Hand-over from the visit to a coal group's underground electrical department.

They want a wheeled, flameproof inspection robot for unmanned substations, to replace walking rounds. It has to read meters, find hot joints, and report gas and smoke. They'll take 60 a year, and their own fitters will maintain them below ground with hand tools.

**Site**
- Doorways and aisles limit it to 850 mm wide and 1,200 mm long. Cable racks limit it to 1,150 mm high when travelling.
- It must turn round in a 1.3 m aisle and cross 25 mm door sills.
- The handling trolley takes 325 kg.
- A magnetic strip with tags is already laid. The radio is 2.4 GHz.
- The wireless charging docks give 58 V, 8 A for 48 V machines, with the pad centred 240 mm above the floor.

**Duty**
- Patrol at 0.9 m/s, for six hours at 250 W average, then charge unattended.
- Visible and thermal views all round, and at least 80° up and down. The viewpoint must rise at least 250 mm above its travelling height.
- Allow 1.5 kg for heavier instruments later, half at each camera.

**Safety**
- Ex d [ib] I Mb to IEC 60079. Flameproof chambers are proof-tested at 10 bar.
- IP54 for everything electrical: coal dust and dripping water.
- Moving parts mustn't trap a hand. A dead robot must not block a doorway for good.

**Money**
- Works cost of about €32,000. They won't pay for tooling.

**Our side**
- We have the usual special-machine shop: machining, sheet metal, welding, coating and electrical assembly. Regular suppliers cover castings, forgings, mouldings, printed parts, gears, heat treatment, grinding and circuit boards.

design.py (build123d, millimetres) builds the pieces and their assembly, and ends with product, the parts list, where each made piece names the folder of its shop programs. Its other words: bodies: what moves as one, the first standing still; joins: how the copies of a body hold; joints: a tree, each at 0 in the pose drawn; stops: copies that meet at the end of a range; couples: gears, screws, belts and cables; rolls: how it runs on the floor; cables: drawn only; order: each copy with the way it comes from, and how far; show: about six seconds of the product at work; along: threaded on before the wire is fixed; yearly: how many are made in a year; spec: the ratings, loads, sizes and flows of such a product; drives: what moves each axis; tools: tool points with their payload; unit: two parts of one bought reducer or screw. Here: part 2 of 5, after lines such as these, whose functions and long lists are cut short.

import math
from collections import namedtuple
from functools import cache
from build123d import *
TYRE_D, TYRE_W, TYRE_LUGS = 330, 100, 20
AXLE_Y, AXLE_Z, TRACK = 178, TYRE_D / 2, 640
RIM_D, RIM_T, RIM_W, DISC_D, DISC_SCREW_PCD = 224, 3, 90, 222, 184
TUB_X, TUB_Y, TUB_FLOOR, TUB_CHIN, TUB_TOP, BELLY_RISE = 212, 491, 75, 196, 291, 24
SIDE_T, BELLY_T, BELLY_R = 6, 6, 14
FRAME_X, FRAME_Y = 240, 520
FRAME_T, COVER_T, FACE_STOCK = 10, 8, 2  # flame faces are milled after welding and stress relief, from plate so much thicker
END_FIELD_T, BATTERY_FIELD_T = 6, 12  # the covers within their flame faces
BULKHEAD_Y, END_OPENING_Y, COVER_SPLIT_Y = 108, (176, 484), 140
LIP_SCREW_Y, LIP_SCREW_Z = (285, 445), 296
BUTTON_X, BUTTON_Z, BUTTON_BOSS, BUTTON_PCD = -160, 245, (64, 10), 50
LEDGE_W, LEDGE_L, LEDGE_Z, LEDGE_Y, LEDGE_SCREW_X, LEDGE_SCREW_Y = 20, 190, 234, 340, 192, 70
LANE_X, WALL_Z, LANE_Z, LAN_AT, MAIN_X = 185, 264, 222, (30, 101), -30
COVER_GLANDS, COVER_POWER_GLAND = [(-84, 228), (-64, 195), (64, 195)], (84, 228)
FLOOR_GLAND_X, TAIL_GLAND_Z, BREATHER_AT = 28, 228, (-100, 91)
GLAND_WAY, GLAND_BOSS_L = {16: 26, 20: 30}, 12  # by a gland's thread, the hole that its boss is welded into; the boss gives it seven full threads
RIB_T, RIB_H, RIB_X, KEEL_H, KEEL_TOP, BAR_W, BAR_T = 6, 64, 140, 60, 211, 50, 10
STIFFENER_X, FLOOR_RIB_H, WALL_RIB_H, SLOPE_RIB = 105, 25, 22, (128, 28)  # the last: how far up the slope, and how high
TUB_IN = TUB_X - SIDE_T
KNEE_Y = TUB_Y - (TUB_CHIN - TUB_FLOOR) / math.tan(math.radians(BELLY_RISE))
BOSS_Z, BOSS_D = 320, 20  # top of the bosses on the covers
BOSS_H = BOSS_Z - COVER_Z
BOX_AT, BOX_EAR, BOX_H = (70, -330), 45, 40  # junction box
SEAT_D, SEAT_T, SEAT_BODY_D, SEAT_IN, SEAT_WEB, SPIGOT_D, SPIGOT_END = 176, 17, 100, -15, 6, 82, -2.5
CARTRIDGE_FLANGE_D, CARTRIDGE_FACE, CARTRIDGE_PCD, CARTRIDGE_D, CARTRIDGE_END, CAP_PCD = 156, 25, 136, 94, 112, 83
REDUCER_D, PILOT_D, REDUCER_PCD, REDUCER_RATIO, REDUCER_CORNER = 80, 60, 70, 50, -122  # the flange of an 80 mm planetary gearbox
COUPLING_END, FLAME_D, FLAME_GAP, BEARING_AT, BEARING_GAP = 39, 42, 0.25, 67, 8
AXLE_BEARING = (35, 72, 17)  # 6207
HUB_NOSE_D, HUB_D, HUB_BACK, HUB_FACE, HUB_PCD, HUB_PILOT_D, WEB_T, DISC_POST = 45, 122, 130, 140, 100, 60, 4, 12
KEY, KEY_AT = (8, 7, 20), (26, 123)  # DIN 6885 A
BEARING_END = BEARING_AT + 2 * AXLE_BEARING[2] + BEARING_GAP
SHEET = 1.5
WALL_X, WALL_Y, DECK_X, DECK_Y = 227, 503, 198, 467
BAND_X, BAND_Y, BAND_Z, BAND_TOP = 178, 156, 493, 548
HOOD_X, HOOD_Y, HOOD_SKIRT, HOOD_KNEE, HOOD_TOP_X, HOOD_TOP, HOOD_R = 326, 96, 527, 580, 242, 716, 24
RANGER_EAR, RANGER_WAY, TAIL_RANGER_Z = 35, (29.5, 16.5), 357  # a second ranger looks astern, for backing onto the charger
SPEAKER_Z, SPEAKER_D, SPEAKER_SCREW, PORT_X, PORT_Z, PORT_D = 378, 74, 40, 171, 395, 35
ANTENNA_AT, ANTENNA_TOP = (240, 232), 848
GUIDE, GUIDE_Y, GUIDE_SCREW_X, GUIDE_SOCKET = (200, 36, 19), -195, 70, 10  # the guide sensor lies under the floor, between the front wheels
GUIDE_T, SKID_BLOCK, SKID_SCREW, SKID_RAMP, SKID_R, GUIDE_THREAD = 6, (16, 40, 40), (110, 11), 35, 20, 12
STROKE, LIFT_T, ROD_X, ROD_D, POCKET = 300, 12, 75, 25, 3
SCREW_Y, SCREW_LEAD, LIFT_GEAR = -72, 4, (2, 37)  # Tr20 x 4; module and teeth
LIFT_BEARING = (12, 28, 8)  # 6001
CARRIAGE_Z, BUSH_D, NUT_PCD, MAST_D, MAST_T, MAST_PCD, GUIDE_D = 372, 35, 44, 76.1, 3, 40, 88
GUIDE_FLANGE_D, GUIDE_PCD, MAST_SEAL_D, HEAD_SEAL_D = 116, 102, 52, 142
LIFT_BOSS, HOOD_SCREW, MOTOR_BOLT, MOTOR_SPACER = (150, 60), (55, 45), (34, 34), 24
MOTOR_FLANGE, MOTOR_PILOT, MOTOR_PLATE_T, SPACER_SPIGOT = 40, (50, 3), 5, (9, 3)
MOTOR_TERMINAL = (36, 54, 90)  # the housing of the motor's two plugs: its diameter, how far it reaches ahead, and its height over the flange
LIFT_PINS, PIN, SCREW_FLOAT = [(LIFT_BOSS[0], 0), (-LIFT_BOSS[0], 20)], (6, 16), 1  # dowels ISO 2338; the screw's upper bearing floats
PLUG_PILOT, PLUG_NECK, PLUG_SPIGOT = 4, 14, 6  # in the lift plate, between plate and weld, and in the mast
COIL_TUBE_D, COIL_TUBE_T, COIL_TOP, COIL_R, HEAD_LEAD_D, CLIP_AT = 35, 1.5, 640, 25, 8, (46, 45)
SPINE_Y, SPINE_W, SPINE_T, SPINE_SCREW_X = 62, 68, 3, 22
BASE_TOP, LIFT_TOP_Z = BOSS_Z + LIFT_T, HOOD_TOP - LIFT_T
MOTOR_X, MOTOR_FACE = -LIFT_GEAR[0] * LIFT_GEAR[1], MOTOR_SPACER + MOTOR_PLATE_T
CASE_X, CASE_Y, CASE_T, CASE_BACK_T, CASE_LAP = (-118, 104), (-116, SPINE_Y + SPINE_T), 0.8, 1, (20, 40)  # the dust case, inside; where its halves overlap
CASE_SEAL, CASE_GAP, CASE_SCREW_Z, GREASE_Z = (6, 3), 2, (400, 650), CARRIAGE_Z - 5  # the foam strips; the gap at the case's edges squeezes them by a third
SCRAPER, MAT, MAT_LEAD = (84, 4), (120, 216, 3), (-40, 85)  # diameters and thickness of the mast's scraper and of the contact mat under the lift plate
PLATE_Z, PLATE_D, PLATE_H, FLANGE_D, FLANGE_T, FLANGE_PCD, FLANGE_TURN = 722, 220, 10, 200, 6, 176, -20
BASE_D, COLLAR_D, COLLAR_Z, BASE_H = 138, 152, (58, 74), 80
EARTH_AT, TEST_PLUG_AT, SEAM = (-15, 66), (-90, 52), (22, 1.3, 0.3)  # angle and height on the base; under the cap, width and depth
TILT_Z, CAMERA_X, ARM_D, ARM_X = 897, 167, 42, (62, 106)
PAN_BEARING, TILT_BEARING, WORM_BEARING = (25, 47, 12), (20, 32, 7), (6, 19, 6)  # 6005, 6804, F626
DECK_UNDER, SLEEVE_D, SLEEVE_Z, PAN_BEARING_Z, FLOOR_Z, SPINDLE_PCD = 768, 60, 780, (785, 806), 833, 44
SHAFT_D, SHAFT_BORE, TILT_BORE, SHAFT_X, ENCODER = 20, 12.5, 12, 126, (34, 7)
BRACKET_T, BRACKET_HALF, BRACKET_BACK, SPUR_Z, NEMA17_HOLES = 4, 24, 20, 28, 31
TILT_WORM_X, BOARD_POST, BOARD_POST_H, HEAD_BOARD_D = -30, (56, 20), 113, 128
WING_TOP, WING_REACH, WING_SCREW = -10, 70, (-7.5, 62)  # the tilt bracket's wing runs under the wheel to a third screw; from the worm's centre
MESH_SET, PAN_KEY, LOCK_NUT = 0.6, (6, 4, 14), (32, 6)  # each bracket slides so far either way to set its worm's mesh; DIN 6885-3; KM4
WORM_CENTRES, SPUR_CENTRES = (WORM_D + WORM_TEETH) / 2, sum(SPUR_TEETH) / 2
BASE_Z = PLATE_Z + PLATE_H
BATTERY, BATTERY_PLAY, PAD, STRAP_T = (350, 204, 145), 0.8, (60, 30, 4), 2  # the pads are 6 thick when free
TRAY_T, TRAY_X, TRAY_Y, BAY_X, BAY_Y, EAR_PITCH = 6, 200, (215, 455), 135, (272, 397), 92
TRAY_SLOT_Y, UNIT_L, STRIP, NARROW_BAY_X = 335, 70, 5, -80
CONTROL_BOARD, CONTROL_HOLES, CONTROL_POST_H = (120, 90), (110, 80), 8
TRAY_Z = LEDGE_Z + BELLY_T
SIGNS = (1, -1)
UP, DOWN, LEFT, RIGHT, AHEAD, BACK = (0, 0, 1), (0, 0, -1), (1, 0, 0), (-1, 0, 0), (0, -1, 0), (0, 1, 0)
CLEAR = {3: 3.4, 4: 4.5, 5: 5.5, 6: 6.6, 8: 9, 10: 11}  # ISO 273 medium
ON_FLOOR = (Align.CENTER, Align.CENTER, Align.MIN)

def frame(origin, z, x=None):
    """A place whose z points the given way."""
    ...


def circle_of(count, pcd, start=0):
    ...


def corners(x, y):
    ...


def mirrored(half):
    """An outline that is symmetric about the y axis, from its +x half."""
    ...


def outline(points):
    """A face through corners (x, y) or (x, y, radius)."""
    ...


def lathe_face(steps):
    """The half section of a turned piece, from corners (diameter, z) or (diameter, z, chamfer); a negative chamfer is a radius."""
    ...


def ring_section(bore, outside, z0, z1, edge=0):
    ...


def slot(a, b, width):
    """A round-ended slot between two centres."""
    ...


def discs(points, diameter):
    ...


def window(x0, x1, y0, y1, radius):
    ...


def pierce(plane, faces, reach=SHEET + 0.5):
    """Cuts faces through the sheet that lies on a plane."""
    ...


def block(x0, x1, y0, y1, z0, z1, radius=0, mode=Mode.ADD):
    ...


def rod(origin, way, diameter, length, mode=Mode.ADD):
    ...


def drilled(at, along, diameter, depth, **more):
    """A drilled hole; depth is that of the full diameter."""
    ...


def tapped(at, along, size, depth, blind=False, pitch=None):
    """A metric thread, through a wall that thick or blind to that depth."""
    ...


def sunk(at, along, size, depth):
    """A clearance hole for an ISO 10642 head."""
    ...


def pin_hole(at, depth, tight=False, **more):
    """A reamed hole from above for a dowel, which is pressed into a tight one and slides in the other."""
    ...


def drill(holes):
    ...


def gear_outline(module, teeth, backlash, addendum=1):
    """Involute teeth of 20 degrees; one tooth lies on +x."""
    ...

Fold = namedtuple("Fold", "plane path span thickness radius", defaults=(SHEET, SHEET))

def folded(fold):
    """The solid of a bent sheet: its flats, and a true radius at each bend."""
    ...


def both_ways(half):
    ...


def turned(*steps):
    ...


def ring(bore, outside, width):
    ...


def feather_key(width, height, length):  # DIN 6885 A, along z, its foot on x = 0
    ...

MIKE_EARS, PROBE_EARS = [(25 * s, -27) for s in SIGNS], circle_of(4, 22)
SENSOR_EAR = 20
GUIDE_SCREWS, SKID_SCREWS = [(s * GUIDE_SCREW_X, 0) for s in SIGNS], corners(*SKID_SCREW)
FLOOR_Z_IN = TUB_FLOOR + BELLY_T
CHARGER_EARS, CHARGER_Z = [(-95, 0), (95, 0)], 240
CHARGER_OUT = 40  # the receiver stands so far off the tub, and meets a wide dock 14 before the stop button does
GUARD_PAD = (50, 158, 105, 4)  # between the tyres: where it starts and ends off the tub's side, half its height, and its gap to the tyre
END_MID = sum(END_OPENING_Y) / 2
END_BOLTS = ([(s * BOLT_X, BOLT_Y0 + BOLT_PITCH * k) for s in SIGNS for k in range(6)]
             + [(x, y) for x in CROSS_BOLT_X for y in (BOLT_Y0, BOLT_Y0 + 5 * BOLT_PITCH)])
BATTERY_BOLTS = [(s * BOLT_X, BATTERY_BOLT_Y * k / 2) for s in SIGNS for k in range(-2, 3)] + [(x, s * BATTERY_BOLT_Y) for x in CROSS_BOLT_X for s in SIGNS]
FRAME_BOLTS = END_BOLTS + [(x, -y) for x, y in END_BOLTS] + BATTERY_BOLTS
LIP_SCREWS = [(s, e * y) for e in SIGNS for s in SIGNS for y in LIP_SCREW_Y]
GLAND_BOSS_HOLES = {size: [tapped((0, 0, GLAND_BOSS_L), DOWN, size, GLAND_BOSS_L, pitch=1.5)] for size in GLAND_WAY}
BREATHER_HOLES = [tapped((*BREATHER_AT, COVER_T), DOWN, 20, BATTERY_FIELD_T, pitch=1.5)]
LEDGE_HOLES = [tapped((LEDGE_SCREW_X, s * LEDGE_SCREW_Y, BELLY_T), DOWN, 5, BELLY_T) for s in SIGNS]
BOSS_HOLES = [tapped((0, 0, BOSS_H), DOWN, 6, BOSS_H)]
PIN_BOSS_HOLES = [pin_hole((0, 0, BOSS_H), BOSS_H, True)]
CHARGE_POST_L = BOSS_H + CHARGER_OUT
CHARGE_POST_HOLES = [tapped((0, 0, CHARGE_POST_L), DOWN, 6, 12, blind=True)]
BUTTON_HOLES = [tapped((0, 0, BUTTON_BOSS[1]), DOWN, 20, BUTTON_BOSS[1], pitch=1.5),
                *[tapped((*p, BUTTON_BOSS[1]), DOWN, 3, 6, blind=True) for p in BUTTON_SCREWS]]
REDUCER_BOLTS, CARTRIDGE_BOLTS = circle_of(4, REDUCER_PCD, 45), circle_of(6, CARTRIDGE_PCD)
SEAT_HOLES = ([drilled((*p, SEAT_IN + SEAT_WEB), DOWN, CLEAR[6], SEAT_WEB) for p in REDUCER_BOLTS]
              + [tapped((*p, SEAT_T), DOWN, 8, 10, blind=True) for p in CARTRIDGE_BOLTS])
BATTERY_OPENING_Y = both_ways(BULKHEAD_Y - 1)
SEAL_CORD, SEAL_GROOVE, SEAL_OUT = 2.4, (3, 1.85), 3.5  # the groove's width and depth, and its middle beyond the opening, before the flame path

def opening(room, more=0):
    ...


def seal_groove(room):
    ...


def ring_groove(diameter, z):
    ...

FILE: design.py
def make_keel():
    half = math.radians(BELLY_RISE / 2)
    floor, start, end = FLOOR_Z_IN, BULKHEAD_Y + BELLY_T, TUB_Y - BELLY_T
    knee, chin = KNEE_Y - BELLY_T * math.tan(half), TUB_CHIN + BELLY_T * math.tan(math.pi / 4 - half)
    level = knee + (KEEL_TOP - floor - KEEL_H) / math.tan(2 * half)
    with BuildPart() as keel:
        extrude(outline([(start, floor), (knee, floor, BELLY_R), (end, chin, BELLY_R), (end, KEEL_TOP), (level, KEEL_TOP, 30), (knee, floor + KEEL_H, 30),
                         (start + WALL_RIB_H + 8, floor + KEEL_H, 55), *wall_rib_head()]), RIB_T)
    return keel.part


def wall_rib_head():
    """Where a rib on the bulkhead widens to carry the bolt bar."""
    start, top = BULKHEAD_Y + BELLY_T, TUB_TOP - BAR_T
    return [(start + WALL_RIB_H + 8, top - 60, 40), (start + BAR_W, top - 8), (start + BAR_W, top), (start, top)]


def make_wall_rib():  # waisted to pass the reducer
    start = BULKHEAD_Y + BELLY_T
    with BuildPart() as rib:
        extrude(outline([(start, FLOOR_Z_IN), (start + BAR_W, FLOOR_Z_IN), (start + BAR_W, FLOOR_Z_IN + 8), (start + WALL_RIB_H, AXLE_Z - 30, 40),
                         (start + WALL_RIB_H, AXLE_Z + 25, 40), *wall_rib_head()[1:]]), RIB_T)
    return rib.part


def make_floor_rib():  # the battery stands on these, between their horns
    seat, horn = FLOOR_Z_IN + FLOOR_RIB_H, BATTERY[1] / 2 + BATTERY_PLAY
    with BuildPart() as rib:
        extrude(outline(mirrored([(BULKHEAD_Y, FLOOR_Z_IN), (BULKHEAD_Y, seat + 14), (BULKHEAD_Y - 2, seat + 14), (horn, seat + 6), (horn, seat)])), RIB_T)
    return rib.part


def make_slope_rib():  # from the keel to the side, under the motor
    with BuildPart() as rib:
        extrude(outline([(RIB_T / 2, 0), (TUB_IN, 0), (TUB_IN, 104), (TUB_IN - 6, 104), (TUB_IN - 48, SLOPE_RIB[1], 70), (RIB_T / 2, SLOPE_RIB[1])]), RIB_T)
    return rib.part


def make_cover_rib():  # runs lengthwise, so that a wrench reaches the bolts under the waist; its holes take a sling's shackles
    half = WALL_Y - 2 - END_MID
    with BuildPart() as rib:
        extrude(outline(mirrored([(half, 0), (half, 16), (70, RIB_H, 80)])), RIB_T)
        pierce(Plane.XY, discs([(s * 60, 22) for s in SIGNS], 16), RIB_T)
    return rib.part


def gland_boss(size):
    with BuildPart() as boss:
        revolve(ring_section(0, GLAND_WAY[size] - 0.2, 0, GLAND_BOSS_L, 0.5), Axis.Z)
        drill(GLAND_BOSS_HOLES[size])
    return boss.part


def make_gland_boss():
    return gland_boss(16)


def make_power_gland_boss():
    return gland_boss(20)


def frame_holes(thickness):
    return ([tapped((x, y, thickness), DOWN, 10, thickness) for x, y in FRAME_BOLTS]
            + [tapped((s * FRAME_X, y, LIP_SCREW_Z - TUB_TOP), (-s, 0, 0), 4, 8, blind=True) for s, y in LIP_SCREWS])


def make_flange_frame():  # flame faces 33 wide and more
    with BuildPart() as flange:
        block(-FRAME_X, FRAME_X, -FRAME_Y, FRAME_Y, 0, FRAME_T, 6)
        rooms = [BATTERY_OPENING_Y, END_OPENING_Y, (-END_OPENING_Y[1], -END_OPENING_Y[0])]
        pierce(Plane.XY, [opening(room) for room in rooms], FRAME_T)
        drill(frame_holes(FRAME_T))
    return flange.part


END_FIELD = window(*both_ways(TUB_IN - 2), END_OPENING_Y[0] + 1, END_OPENING_Y[1] - 1, 26)
BATTERY_FIELD = opening(BATTERY_OPENING_Y, -0.5)  # it drops into the opening, and locates the cover


def make_end_cover():
    with BuildPart() as cover:
        block(-FRAME_X + 1, FRAME_X - 1, COVER_SPLIT_Y + 1, FRAME_Y - 1, 0, COVER_T, 6)
        extrude(END_FIELD, COVER_T - END_FIELD_T, dir=UP, mode=Mode.SUBTRACT)
        pierce(Plane.XY, discs(END_BOLTS, CLEAR[10]) + discs(COVER_GLANDS, GLAND_WAY[16]) + discs([COVER_POWER_GLAND], GLAND_WAY[20]), COVER_T)
        seal_groove(END_OPENING_Y)
    return cover.part


def make_battery_cover():
    with BuildPart() as cover:
        block(-FRAME_X + 1, FRAME_X - 1, -COVER_SPLIT_Y, COVER_SPLIT_Y, 0, COVER_T, 6)
        extrude(BATTERY_FIELD, BATTERY_FIELD_T - COVER_T, dir=DOWN)
        pierce(Plane.XY, discs(BATTERY_BOLTS, CLEAR[10]), COVER_T)
        seal_groove(BATTERY_OPENING_Y)
        drill(BREATHER_HOLES)
    return cover.part


def make_boss():
    with BuildPart() as boss:
        revolve(ring_section(0, BOSS_D, 0, BOSS_H, 0.5), Axis.Z)
        drill(BOSS_HOLES)
    return boss.part


def make_pin_boss():  # holds a dowel of the lift's base
    with BuildPart() as boss:
        revolve(ring_section(0, BOSS_D, 0, BOSS_H, 0.5), Axis.Z)
        drill(PIN_BOSS_HOLES)
    return boss.part


def make_charge_post():
    with BuildPart() as post:
        revolve(ring_section(0, BOSS_D, 0, CHARGE_POST_L, 0.5), Axis.Z)
        drill(CHARGE_POST_HOLES)
    return post.part


def make_lead_sleeve():  # shields the charge receiver's lead between tub and receiver
    with BuildPart() as sleeve:
        revolve(ring_section(28, 34, 0, CHARGER_OUT, 0.5), Axis.Z)
    return sleeve.part


def make_tyre_guard():  # the steel between the soft pads, which stand proud of its edges; the boring spindle for the drive seats passes beside it
    start, end, half, _ = GUARD_PAD
    with BuildPart() as guard:
        extrude(outline([(0, TUB_FLOOR + 5 - AXLE_Z), (start, 3 - half), (end - 2, 3 - half, 8), (end - 2, half - 3, 8), (0, half - 3)]), RIB_T / 2, both=True)
    return guard.part


def make_guard_pad():  # hollowed to the tyre's round, so that a wheel still slides off sideways
    start, end, half, gap = GUARD_PAD
    with BuildPart() as pad:
        block(0, 50, *both_ways(half), 0, end - start)
        rod((AXLE_Y - RIB_T / 2, 0, 0), UP, TYRE_D + 2 * gap, end - start, Mode.SUBTRACT)
    return pad.part


def make_ledge():
    with BuildPart() as ledge:
        extrude(outline([(TUB_IN, -LEDGE_L / 2), (TUB_IN, LEDGE_L / 2), (TUB_IN - LEDGE_W, LEDGE_L / 2, 4), (TUB_IN - LEDGE_W, -LEDGE_L / 2, 4)]), BELLY_T)
        drill(LEDGE_HOLES)
    return ledge.part


def seat_section(stock=0):
    spigot, pilot, face, web = SPIGOT_D - stock, PILOT_D - stock, SEAT_T + stock, SEAT_IN + SEAT_WEB
    return lathe_face([(pilot, SEAT_IN, 0.5 + stock / 2), (SEAT_BODY_D, SEAT_IN, 1), (SEAT_BODY_D, 0), (SEAT_D, 0), (SEAT_D, SEAT_T - 7, 2),
                       (CARTRIDGE_FLANGE_D, SEAT_T - 7), (CARTRIDGE_FLANGE_D, face, 0.5 + stock), (spigot, face, 1 + 1.5 * stock), (spigot, web), (pilot, web)])


def make_drive_seat():  # the reducer's screws lie inside the cartridge's spigot, behind its flame path
    with BuildPart() as seat:
        revolve(seat_section(), Axis.Z)
        drill(SEAT_HOLES)
    return seat.part


def make_button_boss():
    with BuildPart() as boss:
        revolve(lathe_face([(0, 0), (BUTTON_BOSS[0], 0), (*BUTTON_BOSS, 2), (0, BUTTON_BOSS[1])]), Axis.Z)
        drill(BUTTON_HOLES)
    return boss.part


# ---------------------------------------------------------------- wheel end; z runs outward from the tub's side

HUB_TURN = 9
CAP_SCREWS, HUB_BOLTS, DISC_SCREWS = circle_of(4, CAP_PCD, 45), circle_of(5, HUB_PCD, HUB_TURN), circle_of(4, DISC_SCREW_PCD)
CAP_T, AXLE_END, CARTRIDGE_SEAL_D, WASHER = 8, HUB_FACE + 3, 120, (72, 4)
CARTRIDGE_WAIST = (86, CARTRIDGE_FACE + 6, CARTRIDGE_END - 17)  # its diameter, from and to; the cap's screws keep a full rim
HUB_END = HUB_FACE + WEB_T + 0.3
CARTRIDGE_HOLES = ([drilled((*p, SEAT_T), UP, CLEAR[8], CARTRIDGE_FACE - SEAT_T) for p in CARTRIDGE_BOLTS]
                   + [tapped((*p, CARTRIDGE_END), DOWN, 5, 10, blind=True) for p in CAP_SCREWS])
CAP_HOLES = [drilled((*p, CARTRIDGE_END + CAP_T), DOWN, CLEAR[5], CAP_T) for p in CAP_SCREWS]
HUB_HOLES = ([tapped((*p, HUB_FACE), DOWN, 10, HUB_FACE - HUB_BACK) for p in HUB_BOLTS]
             + [drilled((*p, HUB_FACE), DOWN, 20, HUB_FACE - HUB_BACK) for p in circle_of(5, 90, HUB_TURN + 36)])
AXLE_HOLES = [tapped((0, 0, AXLE_END), DOWN, 10, 22, blind=True)]
WEB_HOLES = [tapped((*p, WEB_T), DOWN, 5, WEB_T) for p in DISC_SCREWS]
COUPLING_HOLES = [tapped((27.5, 0, 30), RIGHT, 6, 13)]
KEY_SEATS = (25, 30)  # shaft diameters under the coupling's key and the hub's


def cartridge_section():
    spigot, bore, (waist, start, end) = SPIGOT_D - 0.05, AXLE_BEARING[1], CARTRIDGE_WAIST
    return lathe_face([(74, SPIGOT_END, 0.5), (spigot, SPIGOT_END, 1), (spigot, SEAT_T), (CARTRIDGE_FLANGE_D, SEAT_T, 0.5),
                       (CARTRIDGE_FLANGE_D, CARTRIDGE_FACE, 1), (CARTRIDGE_D, CARTRIDGE_FACE, -2), (CARTRIDGE_D, start), (waist, start), (waist, end),
                       (CARTRIDGE_D, end), (CARTRIDGE_D, CARTRIDGE_END, 1), (bore, CARTRIDGE_END, 1),
                       (bore, BEARING_AT), (62, BEARING_AT), (62, BEARING_AT - 1), (FLAME_D + FLAME_GAP, BEARING_AT - 1, 0.5),
                       (FLAME_D + FLAME_GAP, COUPLING_END + 1), (74, COUPLING_END + 1)])


def make_cartridge():
    with BuildPart() as housing:
        revolve(cartridge_section(), Axis.Z)
        ring_groove(CARTRIDGE_SEAL_D, SEAT_T)
        drill(CARTRIDGE_HOLES)
    return housing.part


def make_bearing_cap():  # seat for a 45 x 62 x 8 seal
    spigot, top = AXLE_BEARING[1] - 0.1, CARTRIDGE_END + CAP_T
    with BuildPart() as cap:
        revolve(lathe_face([(62, BEARING_END, 0.5), (spigot, BEARING_END, 0.5), (spigot, CARTRIDGE_END), (CARTRIDGE_D, CARTRIDGE_END), (CARTRIDGE_D, top, 1),
                            (HUB_NOSE_D + 2, top), (HUB_NOSE_D + 2, top - 2), (62, top - 2)]), Axis.Z)
        drill(CAP_HOLES)
    return cap.part


AXLE_SEAT = AXLE_BEARING[0] + 0.01  # k6, ground


def axle_section(seat=AXLE_SEAT):
    inner, outer = KEY_SEATS[0], KEY_SEATS[1] - 0.02
    return lathe_face([(0, 14), (inner, 14, 1), (inner, COUPLING_END), (FLAME_D, COUPLING_END, 0.5), (FLAME_D, BEARING_AT, 0.5), (seat, BEARING_AT),
                       (seat, BEARING_END - 0.5, 1), (outer, BEARING_END - 0.5), (outer, AXLE_END, 1), (0, AXLE_END)])


def make_axle():
    with BuildPart() as axle:
        revolve(axle_section(), Axis.Z)
        for seat, z in zip(KEY_SEATS, KEY_AT):
            add(Pos(seat / 2 - 4, 0, z) * feather_key(*KEY), mode=Mode.SUBTRACT)
        drill(AXLE_HOLES)
    return axle.part


def make_inner_spacer():
    with BuildPart() as spacer:
        revolve(ring_section(AXLE_BEARING[0] + 0.1, 44, 0, BEARING_GAP, 0.3), Axis.Z)
    return spacer.part


def make_outer_spacer():
    with BuildPart() as spacer:
        revolve(ring_section(63, AXLE_BEARING[1] - 0.2, 0, BEARING_GAP, 0.3), Axis.Z)
    return spacer.part


def make_hub():  # five M10 on a 100 circle, 60 pilot
    bore = KEY_SEATS[1]
    with BuildPart() as hub:
        revolve(lathe_face([(bore, BEARING_END, 0.5), (HUB_NOSE_D, BEARING_END, 1), (HUB_NOSE_D, HUB_BACK, -1.5), (HUB_D, HUB_BACK, 1), (HUB_D, HUB_FACE, 1),
                            (HUB_PILOT_D, HUB_FACE), (HUB_PILOT_D, HUB_END, 1), (bore, HUB_END, 0.5)]), Axis.Z)
        block(0, bore / 2 + 3.3, -KEY[0] / 2, KEY[0] / 2, BEARING_END, HUB_END, mode=Mode.SUBTRACT)
        drill(HUB_HOLES)
    return hub.part


def make_end_washer():  # with its five bolts out, a wheel turns on the hub's pilot behind this washer, and the dead robot is towed
    with BuildPart() as washer:
        extrude(discs([(0, 0)], WASHER[0]), WASHER[1])
        pierce(Plane.XY, discs([(0, 0)], CLEAR[10]), WASHER[1])
    return washer.part


def make_wheel_web():
    with BuildPart() as web:
        extrude(discs([(0, 0)], RIM_D - 2 * RIM_T - 0.2), WEB_T)
        pierce(Plane.XY, discs([(0, 0)], HUB_PILOT_D + 0.3) + discs(HUB_BOLTS, CLEAR[10]) + discs([p for k, p in enumerate(circle_of(12, 166)) if k % 3], 30),
               WEB_T)
        drill(WEB_HOLES)
    return web.part


def make_rim():
    with BuildPart() as rim:
        revolve(ring_section(RIM_D - 2 * RIM_T, RIM_D, -RIM_W / 2, RIM_W / 2), Axis.Z)
    return rim.part


def make_wheel_disc():
    with BuildPart() as disc:
        extrude(discs([(0, 0)], DISC_D), SHEET)
        pierce(Plane.XY, discs(DISC_SCREWS, CLEAR[5]))
    return disc.part


@cache
def make_tyre():  # vulcanised onto the welded wheel
    half, crown = TYRE_W / 2, TYRE_D
    with BuildPart() as tyre:
        side = [(RIM_D + 0.1, half - 2), (RIM_D + 30, half + 1, -30), (crown - 8, half - 3, -18), (crown, 14, -100)]
        revolve(lathe_face([*side, *[(d, -z, *r) for d, z, *r in reversed(side)]]), Axis.Z)
        groove = outline([(crown / 2 + 2, 9), (crown / 2 - 10, 13), (crown / 2 - 13, half - 12), (crown / 2 - 30, half + 2), (crown / 2 + 2, half + 2)])
        lugs = [Rot(0, 0, 360 * (k + row / 2) / TYRE_LUGS) * Rot(180 * row, 0, 0) * (Plane.XZ * groove) for k in range(TYRE_LUGS) for row in (0, 1)]
        extrude(lugs, 7, both=True, mode=Mode.SUBTRACT)
    return tyre.part


# The bought drive: reducer, motor, brake and encoder, in the seat's coordinates; the motor points along x

@cache
def make_reducer():
    with BuildPart() as case:
        revolve(lathe_face([(0, REDUCER_CORNER - 40), (REDUCER_D, REDUCER_CORNER - 40, 4), (REDUCER_D, SEAT_IN), (PILOT_D - 0.04, SEAT_IN),
                            (PILOT_D - 0.04, SEAT_IN + 3), (0, SEAT_IN + 3)]), Axis.Z)
        extrude(Plane.YZ * window(-30, 30, REDUCER_CORNER - 30, REDUCER_CORNER + 30, 5), 75)
        rod((0, 0, SEAT_IN + 3), DOWN, 20.1, 40, Mode.SUBTRACT)
        rod((0, 0, SEAT_IN - 37), UP, 30.1, 5.05, Mode.SUBTRACT)
        drill([tapped((*p, SEAT_IN), DOWN, 6, 12) for p in REDUCER_BOLTS])
    return case.part


@cache
def make_reducer_output():
    with BuildPart() as shaft:
        revolve(lathe_face([(0, SEAT_IN - 37), (30, SEAT_IN - 37), (30, SEAT_IN - 32), (20, SEAT_IN - 32), (20, 13, 1), (0, 13)]), Axis.Z)
        add(Pos(6.5, 0, 1) * feather_key(6, 6, 20))
    return shaft.part


@cache
def make_wheel_motor():
    with BuildPart() as motor:
        extrude(Plane.YZ.offset(75) * window(-30, 30, REDUCER_CORNER - 30, REDUCER_CORNER + 30, 8), 90)
        rod((140, 0, REDUCER_CORNER + 30), UP, 16, 10)
    return motor.part


@cache
def make_wheel_brake():
    with BuildPart() as brake:
        rod((165, 0, REDUCER_CORNER), LEFT, 58, 35)
    return brake.part


@cache
def make_wheel_encoder():
    with BuildPart() as encoder:
        rod((200, 0, REDUCER_CORNER), LEFT, 52, 20)
        rod((210, 0, REDUCER_CORNER + 24), UP, 12, 10)
    return encoder.part


@cache
def make_coupling():
    with BuildPart() as coupling:
        revolve(lathe_face([(20.02, -11, 0.5), (55, -11, 1), (55, 8), (51, 8), (51, 20), (55, 20), (55, COUPLING_END, 1), (KEY_SEATS[0] + 0.03, COUPLING_END),
                            (KEY_SEATS[0] + 0.03, 13.5), (20.02, 13.5)]), Axis.Z)
        block(0, 12.8, -3, 3, -11, 14, mode=Mode.SUBTRACT)
        block(0, KEY_SEATS[0] / 2 + 3.3, -KEY[0] / 2, KEY[0] / 2, 13.5, COUPLING_END, mode=Mode.SUBTRACT)
        drill(COUPLING_HOLES)
    return coupling.part


# ---------------------------------------------------------------- electrics in the tub

BAYS = {(column, row): (column * BAY_X, BAY_Y[row]) for column in (-1, 0, 1) for row in (0, 1)} | {"narrow": (NARROW_BAY_X, BAY_Y[1])}
CONTROL_POSTS = [(x, BAY_Y[0] + y) for x, y in corners(CONTROL_HOLES[0] / 2, CONTROL_HOLES[1] / 2)]
TRAY_SCREWS = [(x, LEDGE_Y + y) for x, y in corners(LEDGE_SCREW_X, LEDGE_SCREW_Y)]
TRAY_HOLES = ([tapped((x, y + s * EAR_PITCH / 2, TRAY_T), DOWN, 4, TRAY_T) for x, y in BAYS.values() for s in SIGNS]
              + [tapped((*p, TRAY_T), DOWN, 3, TRAY_T) for p in CONTROL_POSTS])
BATTERY_TOP = FLOOR_Z_IN + FLOOR_RIB_H + BATTERY[2]
STRAP_X = BATTERY[0] / 2 + BATTERY_PLAY
STRAP = Fold(Plane.XZ, mirrored([(TUB_IN - 2, TRAY_Z), (STRAP_X, TRAY_Z), (STRAP_X, BATTERY_TOP + PAD[2])])[::-1],
             lambda x, z: both_ways(PAD[1] / 2), STRAP_T, STRAP_T)
SOCKET_X, SOCKET_Y, HANDLE = 120, 36, (60, 110, 36)  # the battery's four sockets face the lanes; its handles: how far out, how long and how high


def make_tray():
    with BuildPart() as tray:
        block(-TRAY_X, TRAY_X, *TRAY_Y, 0, TRAY_T, 8)
        pierce(Plane.XY, discs(TRAY_SCREWS, CLEAR[5]) + [slot((s * 122, TRAY_SLOT_Y), (s * 160, TRAY_SLOT_Y), 13) for s in SIGNS]
               + [slot((MAIN_X - 15, TRAY_SLOT_Y), (MAIN_X, TRAY_SLOT_Y), 13)], TRAY_T)
        drill(TRAY_HOLES)
    return tray.part


def make_battery_strap():
    with BuildPart() as strap:
        add(folded(STRAP))
        pierce(Plane.XY.offset(TRAY_Z), discs([(s * LEDGE_SCREW_X, 0) for s in SIGNS], 6), STRAP_T)
    return strap.part


def make_battery_pad():  # as the strap squeezes it
    with BuildPart() as pad:
        Box(*PAD, align=ON_FLOOR)
    return pad.part


def make_control_board():
    with BuildPart() as board:
        block(*both_ways(CONTROL_BOARD[0] / 2), *both_ways(CONTROL_BOARD[1] / 2), 0, 1.6)
        pierce(Plane.XY, discs(corners(CONTROL_HOLES[0] / 2, CONTROL_HOLES[1] / 2), 3.2))
    return board.part


@cache
def make_battery():
    with BuildPart() as battery:
        block(*both_ways(BATTERY[0] / 2), *both_ways(BATTERY[1] / 2), 0, BATTERY[2], 8)
        out, length, height = HANDLE
        for s in SIGNS:
            block(*sorted((s * (SOCKET_X - 28), s * SOCKET_X)), *both_ways(SOCKET_Y + 14), BATTERY[2], BATTERY[2] + 22, 3)
            bow = window(*both_ways(length / 2), -height, height, 14) - window(*both_ways(length / 2 - 8), 8 - height, height - 8, 6)
            extrude(Plane((s * out, 0, BATTERY[2]), x_dir=BACK, z_dir=LEFT) * bow, 8, both=True)
    return battery.part


@cache
def tray_unit(width, height):
    """A boxed unit on two ears, with a row of keyed sockets along each side."""
    with BuildPart() as unit:
        block(*both_ways(width / 2), *both_ways(UNIT_L / 2), 0, height, 3)
        block(-8, 8, *both_ways(EAR_PITCH / 2 + 6), 0, 2, 3)
        block(*both_ways(width / 2 + STRIP), *both_ways(UNIT_L / 2 - 4), 8, height - 2)
        block(*both_ways(width / 2 - 4), *both_ways(UNIT_L / 2 + STRIP), 8, height - 2)
        pierce(Plane.XY, discs([(0, s * EAR_PITCH / 2) for s in SIGNS], CLEAR[4]))
    return unit.part


@cache
def make_junction_box():
    with BuildPart() as box:
        block(-34, 34, -25, 25, 0, BOX_H, 5)
        block(*both_ways(BOX_EAR + 9), -9, 9, 0, 3, 4)
        pierce(Plane.XY, discs([(s * BOX_EAR, 0) for s in SIGNS], CLEAR[6]), 3)
    return box.part


@cache
def make_charge_receiver():
    with BuildPart() as pad:
        block(-75, 75, -36, 36, 0.5, 26, 10)
        block(*both_ways(CHARGER_EARS[1][0] + 14), -14, 14, BOSS_H, BOSS_H + 3, 6)
        pierce(Plane.XY.offset(BOSS_H), discs(CHARGER_EARS, CLEAR[6]), 3)
        pierce(Plane.XY, discs([(MAIN_X, CHARGER_Z - TAIL_GLAND_Z)], 8), 4)
    return pad.part


# ---------------------------------------------------------------- sensors

def make_stop_button():
    return turned((0, -45), (18, -45), (18, -10), (20, -10), (20, 0), (26, 0), (26, 5, 1), (16, 5), (16, 30), (34, 30, 1), (34, 42, -9), (0, 42))


def make_main_switch():  # worked with a triangular key
    return turned((0, -45), (18, -45), (18, -10), (20, -10), (20, 0), (30, 0), (30, 16, 2), (16, 16), (16, 8), (8, 8), (8, 15), (0, 15))


@cache
def make_ranger():
    with BuildPart() as ranger:
        block(-39, 39, -20, 20, 0, 4, 3)
        block(-29, 29, -16, 16, -28, 0, 2)
        block(-29, 29, -15, 15, 3, 4, 2, Mode.SUBTRACT)
        drill([sunk((s * RANGER_EAR, 0, 4), DOWN, 3, 4) for s in SIGNS])
    return ranger.part


@cache
def make_speaker():
    with BuildPart() as speaker:
        block(-48, 48, -48, 48, -6, 0, 8)
        revolve(lathe_face([(0, -42), (44, -42), (44, -26), (78, -6), (SPEAKER_D - 1, -6), (SPEAKER_D - 1, 1), (SPEAKER_D - 10, 1), (SPEAKER_D - 12, 0.2),
                            (0, 0.2)]), Axis.Z)
        pierce(Plane.XY, discs(corners(SPEAKER_SCREW, SPEAKER_SCREW), 4), 6)
    return speaker.part

@cache
def make_microphone():
    with BuildPart() as mike:
        revolve(lathe_face([(0, -60), (28, -60), (28, -4, 3), (0, -4)]), Axis.Z)
        block(-32, 32, -33, -21, -6, 0, 3)
        block(-8, 8, -27, 0, -24, -6)
        pierce(Plane.XY, discs(MIKE_EARS, 4), 6)
    return mike.part


@cache
def make_thermometer():
    with BuildPart() as probe:
        revolve(lathe_face([(0, -45), (16, -45), (16, -6), (30, -6), (30, 0), (7.5, 0), (7.5, 3), (0, 3)]), Axis.Z)
        pierce(Plane.XY, discs(PROBE_EARS, 3), 6)
    return probe.part


@cache
def make_guide_sensor():
    with BuildPart() as sensor:
        block(*both_ways(GUIDE[0] / 2), *both_ways(GUIDE[1] / 2), 0, GUIDE[2], 3)
        pierce(Plane.XY, discs(GUIDE_SCREWS, 5), GUIDE_THREAD)
        rod((FLOOR_GLAND_X, 0, GUIDE[2]), DOWN, 7, GUIDE_SOCKET, Mode.SUBTRACT)
    return sensor.part


@cache
def make_gas_detector():
    with BuildPart() as detector:
        block(-14, 14, -65, 65, 0, 22, 3)
        revolve(Plane((0, 65, 11), z_dir=BACK) * lathe_face([(0, 0), (9, 0), (9, 10), (13, 10), (13, 28, 2), (0, 28)]), Axis((0, 0, 11), BACK))
        pierce(Plane.XY, discs([(0, s * SENSOR_EAR) for s in SIGNS], 3), 8)
    return detector.part


@cache
def make_smoke_sensor():
    with BuildPart() as sensor:
        block(-12, 12, -28, 28, 0, 42, 3)
        pierce(Plane.XY, discs([(0, s * SENSOR_EAR) for s in SIGNS], 3), 8)
    return sensor.part


def make_antenna():
    tip = ANTENNA_TOP - BAND_Z
    return turned((0, -14), (12, -14), (12, 0), (24, 0), (24, 30, 3), (16, 30), (15, tip - 16), (18, tip - 16), (18, tip, 2), (0, tip))


# ---------------------------------------------------------------- lift

RODS = [(s * ROD_X, 0) for s in SIGNS]
MOTOR_BOLTS = [(MOTOR_X + x, SCREW_Y + y) for x, y in corners(*MOTOR_BOLT)]
NUT_SCREWS, MAST_SCREWS = [(x, SCREW_Y + y) for x, y in circle_of(4, NUT_PCD, 45)], circle_of(4, MAST_PCD, 45)
SPINE_FOOT, SPINE_HEAD = ([(s * SPINE_SCREW_X, SPINE_Y + y) for s in SIGNS] for y in (19, -13))
RING_SCREWS, MAST_PIN, CLIP_SCREW = circle_of(4, GUIDE_PCD), (MAST_PCD / 2, 0), (CLIP_AT[0] + 13, CLIP_AT[1])
SWITCH_Z = [CARRIAGE_Z + LIFT_T / 2 + rise for rise in (0, STROKE)]
ROD_L, BUSH_TOP = LIFT_TOP_Z - BASE_TOP + 2 * POCKET, LIFT_TOP_Z - STROKE - CARRIAGE_Z
LIFT_BASE_HOLES = [*[sunk((*p, 0), UP, 8, LIFT_T) for p in RODS], *[tapped((*p, LIFT_T), DOWN, 6, LIFT_T) for p in MOTOR_BOLTS],
                   *[drilled((*p, LIFT_T), DOWN, SPACER_SPIGOT[0] - 0.2, SPACER_SPIGOT[1] + 0.6, ream=SPACER_SPIGOT[0], blind=True) for p in MOTOR_BOLTS],
                   *[tapped((*p, LIFT_T), DOWN, 5, LIFT_T) for p in [*SPINE_FOOT, CLIP_SCREW]], *[pin_hole((*p, LIFT_T), LIFT_T) for p in LIFT_PINS],
                   *[drilled((*p, LIFT_T), DOWN, CLEAR[6], LIFT_T) for p in corners(*LIFT_BOSS)]]
MOTOR_PLATE_HOLES = [drilled((*p, MOTOR_PLATE_T), DOWN, SPACER_SPIGOT[0] - 0.2, MOTOR_PLATE_T, ream=SPACER_SPIGOT[0]) for p in corners(*MOTOR_BOLT)]
LIFT_TOP_HOLES = [*[sunk((*p, 0), UP, 8, LIFT_T) for p in RODS], *[tapped((*p, 0), UP, 5, LIFT_T) for p in SPINE_HEAD + corners(*HOOD_SCREW)],
                  *[tapped((*p, 0), UP, 4, LIFT_T) for p in RING_SCREWS]]
GUIDE_RING_HOLES = [sunk((*p, PLATE_Z - HOOD_TOP), DOWN, 4, PLATE_Z - HOOD_TOP) for p in RING_SCREWS]
CARRIAGE_HOLES = [drilled((*p, 0), UP, CLEAR[5], LIFT_T) for p in NUT_SCREWS]
ROD_HOLES = [tapped((0, 0, 0), UP, 8, 16, blind=True), tapped((0, 0, ROD_L), DOWN, 8, 16, blind=True)]
SPINE = Fold(Plane.YZ, [(SPINE_Y - 22, LIFT_TOP_Z - SPINE_T), (SPINE_Y, LIFT_TOP_Z - SPINE_T), (SPINE_Y, BASE_TOP), (SPINE_Y + 27, BASE_TOP)], lambda y,
             z: both_ways(SPINE_W / 2), SPINE_T, SPINE_T)
SPINE_CASE_SCREWS = [(s * SPINE_SCREW_X, z) for s in SIGNS for z in CASE_SCREW_Z]
SPINE_HOLES = [*[drilled((*p, LIFT_TOP_Z), DOWN, CLEAR[5], SPINE_T) for p in SPINE_HEAD], *[tapped((0, SPINE_Y, z), BACK, 12, SPINE_T, pitch=1) for z in SWITCH_Z],
               *[tapped((x, SPINE_Y, z), BACK, 4, SPINE_T) for x, z in SPINE_CASE_SCREWS]]
LIFT_GEAR_W, LIFT_GEAR_HUB, LIFT_KEY = (2, 12), (30, 22), (4, 4, 16)
LIFT_GEAR_HOLES = [tapped((LIFT_GEAR_HUB[0] / 2, 0, 17), RIGHT, 4, 8)]
PLUG_H, PLUG_TOP = PLUG_PILOT + PLUG_NECK + PLUG_SPIGOT, PLATE_Z + PLUG_PILOT
MAST_L = PLATE_Z - PLUG_NECK - CARRIAGE_Z
MAST_PLUG_HOLES = [*[tapped((*p, 0), DOWN, 6, 15.5, blind=True) for p in MAST_SCREWS], tapped((0, 0, 0), DOWN, 16, PLUG_H, pitch=1.5),
                   pin_hole((*MAST_PIN, 0), 11, True, blind=True)]
HEAD_BOLTS, HEAD_PINS = circle_of(4, FLANGE_PCD, FLANGE_TURN), [polar(FLANGE_PCD / 2, a) for a in (90, 140)]  # the dowels let the head on one way only
LIFT_PLATE_HOLES = [*[tapped((*p, PLATE_H), DOWN, 8, PLATE_H) for p in HEAD_BOLTS], *[pin_hole((*p, PLATE_H), PLATE_H, True) for p in HEAD_PINS],
                    *[drilled((*p, PLATE_H), DOWN, CLEAR[6], PLATE_H - PLUG_PILOT) for p in MAST_SCREWS], pin_hole((*MAST_PIN, PLATE_H), PLATE_H - PLUG_PILOT)]
ROD_SEATS = [(p, ROD_D + 0.04, POCKET) for p in RODS]  # place, diameter, depth
BASE_SEATS = [*ROD_SEATS, ((0, SCREW_Y), LIFT_BEARING[1] - 0.02, LIFT_BEARING[2])]
TOP_SEATS = [*ROD_SEATS, ((0, SCREW_Y), LIFT_BEARING[1] + 0.03, LIFT_BEARING[2] + SCREW_FLOAT)]


def lift_seats(seats):
    for p, diameter, depth in seats:
        rod((*p, LIFT_T), DOWN, diameter, depth, Mode.SUBTRACT)
    pierce(Plane.XY, discs([(0, SCREW_Y)], 20), LIFT_T)


# Inside the case the base is lightened by pockets, which catch the spent grease, and not by windows.
BASE_POCKETS, BASE_POCKET_R, BASE_POCKET_DEPTH, MOTOR_POCKET_D = [(24, 96, -108, -22), (-110, 28, 24, 56)], 10, 9, 72


def make_lift_base():
    (x, y), left, right, ahead = [v + 14 for v in LIFT_BOSS], CASE_X[1] + 6, CASE_X[0] - 6, CASE_Y[0] - 6
    with BuildPart() as base:
        extrude(outline([(x, -y, 12), (x, y, 12), (50, y, 20), (36, 90, 10), (-36, 90, 10), (-50, y, 20), (-x, y, 12), (-x, -y, 12), (right, -y, 20),
                         (right, ahead, 6), (left, ahead, 6), (left, -y, 20)]), LIFT_T)
        pierce(Plane.XY, [window(left + 2, 138, -50, 50, 10), *discs([(0, 0)], COIL_TUBE_D + 0.3)], LIFT_T)
        pierce(Plane.XY.offset(LIFT_T), [*[window(*p, BASE_POCKET_R) for p in BASE_POCKETS], *discs([(MOTOR_X, SCREW_Y)], MOTOR_POCKET_D)], BASE_POCKET_DEPTH)
        lift_seats(BASE_SEATS)
        drill(LIFT_BASE_HOLES)
    return base.part


def make_lift_top():  # lies with its seats upward, as it is milled
    with BuildPart() as top:
        extrude(outline(mirrored([(26, SCREW_Y - 25, 14), (98, -26, 14), (98, 26, 14), (62, 62, 12)])), LIFT_T)
        pierce(Plane.XY, discs([(0, 0)], GUIDE_D), LIFT_T)
        lift_seats(TOP_SEATS)
        drill(LIFT_TOP_HOLES)
    return top.part


def make_carriage():
    with BuildPart() as carriage:
        extrude(outline(mirrored([(26, SCREW_Y - 27, 14), (32, -44, 10), (100, -22, 18), (100, 22, 18), (26, 48, 20)])), LIFT_T)
        pierce(Plane.XY, discs([(0, 0)], MAST_D + 0.3) + discs(RODS, BUSH_D) + discs([(0, SCREW_Y)], 32.3), LIFT_T)
        drill(CARRIAGE_HOLES)
    return carriage.part


def make_guide_rod():  # faced to length in pairs
    with BuildPart() as guide:
        revolve(ring_section(0, ROD_D, 0, ROD_L, 0.5), Axis.Z)
        drill(ROD_HOLES)
    return guide.part


def make_guide_bush():  # its top is the lift's upper stop, and its collar takes that load; the press closes the bore by 0.06
    bore, seat, loose = ROD_D + 0.15, BUSH_D + 0.08, BUSH_D - 0.5
    with BuildPart() as bush:
        revolve(lathe_face([(bore, -33, 0.5), (loose, -33, 0.5), (loose, -1), (seat, 0), (seat, LIFT_T), (44, LIFT_T), (44, LIFT_T + 4), (loose, LIFT_T + 4),
                            (loose, BUSH_TOP, 0.5), (bore, BUSH_TOP, 0.5)]), Axis.Z)
    return bush.part


def make_spine():
    with BuildPart() as spine:
        add(folded(SPINE))
        pierce(Plane.XY.offset(BASE_TOP), discs(SPINE_FOOT, CLEAR[5]), SPINE_T)
        drill(SPINE_HOLES)
    return spine.part


def make_lift_gear():
    bore, (z0, z1), (hub, top) = LIFT_BEARING[0], LIFT_GEAR_W, LIFT_GEAR_HUB
    with BuildPart() as gear:
        extrude(Pos(0, 0, z0) * gear_outline(*LIFT_GEAR, 0.1), z1 - z0)
        revolve(lathe_face([(0, 0), (16.5, 0), (16.5, z0), (hub, z0), (hub, top, 0.5), (0, top)]), Axis.Z)
        revolve(lathe_face([(0, 0), (bore + 1, 0), (bore, 0.5), (bore, top - 0.5), (bore + 1, top), (0, top)]), Axis.Z, mode=Mode.SUBTRACT)
        block(0, bore / 2 + 1.8, -LIFT_KEY[0] / 2, LIFT_KEY[0] / 2, 0, top, mode=Mode.SUBTRACT)
        drill(LIFT_GEAR_HOLES)
    return gear.part


def make_motor_spacer():  # its spigots set the gears' centres
    spigot, reach = SPACER_SPIGOT[0] - 0.03, SPACER_SPIGOT[1]
    with BuildPart() as spacer:
        revolve(lathe_face([(CLEAR[6], -reach), (spigot, -reach, 0.3), (spigot, 0), (12, 0), (12, MOTOR_SPACER), (spigot, MOTOR_SPACER),
                            (spigot, MOTOR_SPACER + reach, 0.3), (CLEAR[6], MOTOR_SPACER + reach)]), Axis.Z)
    return spacer.part


def make_motor_plate():  # takes the motor's pilot
    with BuildPart() as plate:
        block(*both_ways(MOTOR_FLANGE + 2), *both_ways(MOTOR_FLANGE + 2), 0, MOTOR_PLATE_T, 8)
        pierce(Plane.XY, discs([(0, 0)], MOTOR_PILOT[0]), MOTOR_PLATE_T)
        drill(MOTOR_PLATE_HOLES)
    return plate.part


# Screw, nut, gears and bushes run in a case, between foam strips on the base and under the hood; it breathes from below, through the coil tube
CASE_Z, CASE_SCREW_Y = (BASE_TOP + CASE_GAP, HOOD_TOP - CASE_GAP), sum(CASE_LAP) / 2
CASE_BACK_X, TERMINAL_Z = (CASE_X[0] + CASE_BACK_T, CASE_X[1] - CASE_BACK_T), BASE_TOP + MOTOR_FACE + MOTOR_TERMINAL[2]
CASE = Fold(Plane.XY, [(CASE_X[1], CASE_LAP[1]), (CASE_X[1], CASE_Y[0]), (CASE_X[0], CASE_Y[0]), (CASE_X[0], CASE_LAP[1])], lambda x, y: CASE_Z, CASE_T, CASE_T)
CASE_BACK = Fold(Plane.XY, [(CASE_BACK_X[0], CASE_LAP[0]), (CASE_BACK_X[0], CASE_Y[1]), (CASE_BACK_X[1], CASE_Y[1]), (CASE_BACK_X[1], CASE_LAP[0])],
                 lambda x, y: CASE_Z, CASE_BACK_T, CASE_BACK_T)
CASE_BACK_HOLES = [drilled((x, CASE_SCREW_Y, z), way, 5.4, CASE_BACK_T) for x, way in zip(CASE_X, (LEFT, RIGHT)) for z in CASE_SCREW_Z]  # for M4 clinch nuts
CASE_BUSH, TERMINAL_WAY, GREASE_WAY = (24, 8, 16), MOTOR_TERMINAL[0] + 4, 20


def make_lift_case():  # is lowered, then pushed back over the motor's terminal housing; the nut is greased through its plug, with only the nose off
    with BuildPart() as case:
        add(folded(CASE))
        pierce(Plane.XZ.offset(-CASE_Y[0]), discs([(MOTOR_X, TERMINAL_Z)], TERMINAL_WAY) + discs([(0, GREASE_Z)], GREASE_WAY))
        for x in CASE_X:
            pierce(Plane.YZ.offset(x), discs([(CASE_SCREW_Y, z) for z in CASE_SCREW_Z], CLEAR[4]))
    return case.part


def make_case_back():  # the spine shuts the holes for the switches, and with the cable's bush the notch at the foot
    notch = window(-SPINE_W / 2 - 0.3, CLIP_AT[0] + CASE_BUSH[0] / 2 - 3, BOSS_Z, BASE_TOP + CASE_BUSH[2] - 3, 2)
    with BuildPart() as back:
        add(folded(CASE_BACK))
        pierce(Plane.XZ.offset(-CASE_Y[1]), [notch, *discs([(0, z) for z in SWITCH_Z], 21), *discs(SPINE_CASE_SCREWS, CLEAR[4])])
        drill(CASE_BACK_HOLES)
    return back.part


@cache
def make_roof_seal():
    width, thickness = CASE_SEAL
    round_case = lambda more: window(CASE_X[0] - more, CASE_X[1] + more, CASE_Y[0] - more, CASE_Y[1] + more, 3)
    with BuildPart() as strip:
        extrude(round_case((width + CASE_T) / 2) - round_case((CASE_T - width) / 2), thickness, dir=UP)
    return strip.part


def make_floor_seal():  # it ends at the spine's foot and at the cable's bush
    with BuildPart() as strip:
        add(make_roof_seal())
        block(-SPINE_W / 2, CLIP_AT[0] + CASE_BUSH[0] / 2, 0, CASE_Y[1] + CASE_SEAL[0], 0, CASE_SEAL[1], mode=Mode.SUBTRACT)
    return strip.part


def make_case_bush():  # slit, to take the head's cable
    with BuildPart() as bush:
        Box(*CASE_BUSH, align=(Align.CENTER, Align.MAX, Align.MIN))
        rod((0, 0, HEAD_LEAD_D / 2 + 2), AHEAD, HEAD_LEAD_D, CASE_BUSH[1], Mode.SUBTRACT)
    return bush.part


def case_grommet(hole, bore):
    return turned((bore, -1), (hole + 4, -1), (hole + 4, 0), (hole, 0), (hole, CASE_T), (hole + 4, CASE_T), (hole + 4, CASE_T + 1.5, 0.5), (bore, CASE_T + 1.5))


def make_motor_grommet():
    return case_grommet(TERMINAL_WAY, MOTOR_TERMINAL[0])


def make_grease_plug():
    return case_grommet(GREASE_WAY, 0)


def make_scraper():
    return ring(MAST_D, *SCRAPER)


@cache
def make_contact_mat():  # lies under the lift plate, and is pressed by whatever the plate comes down on
    with BuildPart() as mat:
        revolve(ring_section(*MAT[:2], 0, MAT[2]), Axis.Z)
        rod((*MAT_LEAD, 0), DOWN, 8, 10)
        pierce(Plane.XY, discs(corners(*HOOD_SCREW), 11), MAT[2])
    return mat.part


def make_coil_tube():  # the head's spring cable is wound round it, and so stays clear of the mast's mouth and of the screw
    with BuildPart() as tube:
        revolve(ring_section(COIL_TUBE_D - 2 * COIL_TUBE_T, COIL_TUBE_D, 0, COIL_TOP - BOSS_Z), Axis.Z)
    return tube.part


@cache
def make_cable_clip():  # a lined P-clip; the cable runs along y
    outside, screw = HEAD_LEAD_D + 4, CLIP_SCREW[0] - CLIP_AT[0]
    with BuildPart() as clip:
        rod((0, -6, outside / 2), BACK, outside, 12)
        block(0, screw + 6, -6, 6, 0, 1.6)
        rod((0, -6, outside / 2), BACK, HEAD_LEAD_D, 12, Mode.SUBTRACT)
        pierce(Plane.XY, discs([(screw, 0)], CLEAR[5]))
    return clip.part


def make_mast():  # its mouth is bevelled for the spring cable
    bore = MAST_D - 2 * MAST_T
    with BuildPart() as mast:
        revolve(lathe_face([(bore, 0, 1.5), (MAST_D, 0), (MAST_D, MAST_L), (bore, MAST_L)]), Axis.Z)
    return mast.part


def plug_section(stock=0):
    spigot = MAST_D - 2 * MAST_T - 0.3
    return lathe_face([(0, -PLUG_H), (spigot, -PLUG_H, 1), (spigot, PLUG_SPIGOT - PLUG_H), (MAST_D, PLUG_SPIGOT - PLUG_H),
                       (MAST_D, stock, 0.5 + stock), (0, stock)])


def make_mast_plug():  # the floor of the head's terminal chamber, faced after welding; face and pilot give 13 of flame path outside the O-ring
    with BuildPart() as plug:
        revolve(plug_section(), Axis.Z)
        ring_groove(MAST_SEAL_D, -SEAL_GROOVE[1])
        drill(MAST_PLUG_HOLES)
    return plug.part


SCRAPER_SHOULDER = (82, 1)  # the groove of a snap-in rod scraper 76 x 84 x 4 is closed by a shoulder: its bore and height
SCRAPER_Z = PLATE_Z - SCRAPER_SHOULDER[1] - SCRAPER[1]


def make_guide_ring():  # guides the mast and holds its scraper; its top is the lift's lower stop
    bore, spigot, top, seat = MAST_D + 0.6, GUIDE_D - 0.2, PLATE_Z - HOOD_TOP, SCRAPER_Z - HOOD_TOP
    mouth, roof = SCRAPER_SHOULDER[0], seat + SCRAPER[1]
    with BuildPart() as guide:
        revolve(lathe_face([(bore, -LIFT_T, 1), (spigot, -LIFT_T, 1), (spigot, 0), (GUIDE_FLANGE_D, 0), (GUIDE_FLANGE_D, top, 1), (mouth, top, 0.3),
                            (mouth, roof), (SCRAPER[0], roof), (SCRAPER[0], seat), (bore, seat)]), Axis.Z)
        drill(GUIDE_RING_HOLES)
    return guide.part


def lift_plate_section():
    pilot = MAST_D + 0.06
    return lathe_face([(25, PLUG_PILOT), (pilot, PLUG_PILOT), (pilot, 0, 0.5), (PLATE_D, 0, 1), (PLATE_D, PLATE_H, -5), (25, PLATE_H, 0.5)])


def make_lift_plate():
    with BuildPart() as plate:
        revolve(lift_plate_section(), Axis.Z)
        ring_groove(HEAD_SEAL_D, PLATE_H - SEAL_GROOVE[1])
        drill(LIFT_PLATE_HOLES)
    return plate.part


@cache
def make_lead_screw():  # Tr20 x 4, bought with its ends machined; the thread is left plain
    journal, top = LIFT_BEARING[0], LIFT_TOP_Z - BASE_TOP
    with BuildPart() as screw:
        revolve(lathe_face([(0, -8), (journal, -8, 0.5), (journal, LIFT_GEAR_HUB[1]), (20, LIFT_GEAR_HUB[1], 2), (20, top - 1, 0.5), (16, top - 1), (16, top),
                            (journal, top), (journal, top + 8, 0.5), (0, top + 8)]), Axis.Z)
        add(Pos(journal / 2 - 2.5, 0, 12) * feather_key(*LIFT_KEY))
    return screw.part


@cache
def make_lead_nut():
    with BuildPart() as nut:
        revolve(lathe_face([(20.2, -10), (54, -10), (54, 0), (32, 0), (32, 28, 1), (20.2, 28)]), Axis.Z)
        pierce(Plane.XY.offset(-5), discs(circle_of(4, NUT_PCD, 45), 5), 5)
        rod((0, -26, GREASE_Z - CARRIAGE_Z), AHEAD, 6.5, 12)  # grease nipple in the flange, DIN 71412
    return nut.part


@cache
def make_lift_motor():
    with BuildPart() as motor:
        block(*both_ways(MOTOR_FLANGE), *both_ways(MOTOR_FLANGE), 0, 6, 6)
        rod((0, 0, 0), DOWN, MOTOR_PILOT[0] - 0.04, MOTOR_PILOT[1])
        revolve(lathe_face([(0, 6), (64, 6), (64, 60), (60, 60), (60, 64), (64, 64), (64, 170), (52, 170), (52, 195, 3), (0, 195)]), Axis.Z)
        rod((0, 0, 30), DOWN, 12.1, 30 + MOTOR_PILOT[1], Mode.SUBTRACT)
        rod((0, 0, MOTOR_TERMINAL[2]), AHEAD, *MOTOR_TERMINAL[:2])
        pierce(Plane.XY, discs(corners(*MOTOR_BOLT), CLEAR[6]), 6)
    return motor.part


@cache
def make_lift_motor_shaft():
    with BuildPart() as shaft:
        revolve(lathe_face([(0, 1), (LIFT_BEARING[0], 1, 0.5), (LIFT_BEARING[0], MOTOR_FACE + 30), (0, MOTOR_FACE + 30)]), Axis.Z)
        add(Pos(LIFT_BEARING[0] / 2 - 2.5, 0, 12) * feather_key(*LIFT_KEY))
    return shaft.part


SWITCH_REACH = 12.5  # set 1.5 off the carriage, and locked


def make_limit_switch():  # M12 x 1, inductive, with its lock nut; it never touches
    return turned((0, -SWITCH_REACH), (12, -SWITCH_REACH, 0.5), (12, SPINE_T), (19, SPINE_T), (19, SPINE_T + 4), (11, SPINE_T + 4), (11, 20), (0, 20))


# ---------------------------------------------------------------- head

SPINDLE_SCREWS = circle_of(4, SPINDLE_PCD, 45)
BASE_HOLLOW = (69, 109, 30)  # a ring hollow round the flame path: its diameters and depth
HEAD_FLANGE_HOLES = [pin_hole((*p, FLANGE_T), FLANGE_T) for p in HEAD_PINS]
SIDE_HOLES = [tapped((*polar(d / 2, a), z), (*polar(-1, a), 0), size, size + 4, blind=True)
              for (a, z), d, size in ((EARTH_AT, COLLAR_D, 8), (TEST_PLUG_AT, BASE_D, 4))]
HEAD_BASE_HOLES = [tapped((*p, DECK_UNDER - BASE_Z), UP, 5, 10) for p in SPINDLE_SCREWS] + SIDE_HOLES
PAN_WORM_Z, PAN_BEARING_TOP, WHEEL_SCREW_Z = FLOOR_Z + BRACKET_BACK, PAN_BEARING_Z[1] + PAN_BEARING[2], (-9, -16)
SPINDLE_HOLES = [drilled((*p, -6), UP, CLEAR[5], 6) for p in SPINDLE_SCREWS]
LOCK_NUT_Z, PAN_ENCODER_Z = PAN_WORM_Z + 5, PAN_BEARING_TOP + 4
SPINDLE_TOP, PAN_KEY_Z, PAN_KEY_IN = LOCK_NUT_Z + LOCK_NUT[1] + 1, PAN_WORM_Z - 10, 2.5
PAN_KEY_AT = Rot(0, 0, 180) * Pos(SHAFT_D / 2 - PAN_KEY_IN, 0, PAN_KEY_Z - DECK_UNDER)
PAN_DRIVE = frame((0, WORM_CENTRES, PAN_WORM_Z), LEFT, UP)  # the worm on z, its motor toward x, its wheel toward y
TILT_DRIVE = Pos(TILT_WORM_X, -WORM_CENTRES, TILT_Z)
TILT_DROP = TILT_Z - FLOOR_Z
PAN_FEET, TILT_FEET = [(-BRACKET_BACK, -27, 8 * s) for s in SIGNS], [(22, -27, -TILT_DROP), (61, -5, -TILT_DROP)]
WING_FOOT = (*WING_SCREW, -TILT_DROP)
PAN_PINS = [(-BRACKET_BACK, y, 0) for y in (-1, -20)]  # two dowels, one behind the other in slots of the floor, take the worm's thrust and its moment
FLOOR_PINS = [tuple((PAN_DRIVE * Pos(p)).position)[:2] for p in PAN_PINS]
FLOOR_SCREWS = [tuple((drive * Pos(p)).position)[:2] for drive, feet in ((PAN_DRIVE, PAN_FEET), (TILT_DRIVE, [*TILT_FEET, WING_FOOT])) for p in feet]
PAN_HUB_HOLES = [*[tapped((*p, 0), DOWN, 5, 8, blind=True) for p in FLOOR_SCREWS], *[tapped((*p, 0), DOWN, 3, 7, blind=True) for p in corners(*BOARD_POST)]]
PAN_ENTRY, PIN_SLOT = 3, (3.03, 6.5)  # the pan drive is lowered so far from its wheel, then slid into mesh; a slot's width and depth
FLOOR_POCKETS = [((TILT_WORM_X, -WORM_CENTRES), 23, 7), ((SPUR_Z + 3, WORM_CENTRES + 1), 29, 4),
                 ((-22, 0), 14, 8)]  # for the tilt worm's nut, the pan gear and the encoder's lead
CLIP_GROOVE = (49.5, 1.85)  # DIN 472, 47


def make_head_flange():  # its flame face is milled after welding
    with BuildPart() as flange:
        extrude(discs([(0, 0)], FLANGE_D), FLANGE_T)
        pierce(Plane.XY, discs([(0, 0)], BASE_D - 3.6) + discs(HEAD_BOLTS, CLEAR[8]), FLANGE_T)
        drill(HEAD_FLANGE_HOLES)
    return flange.part
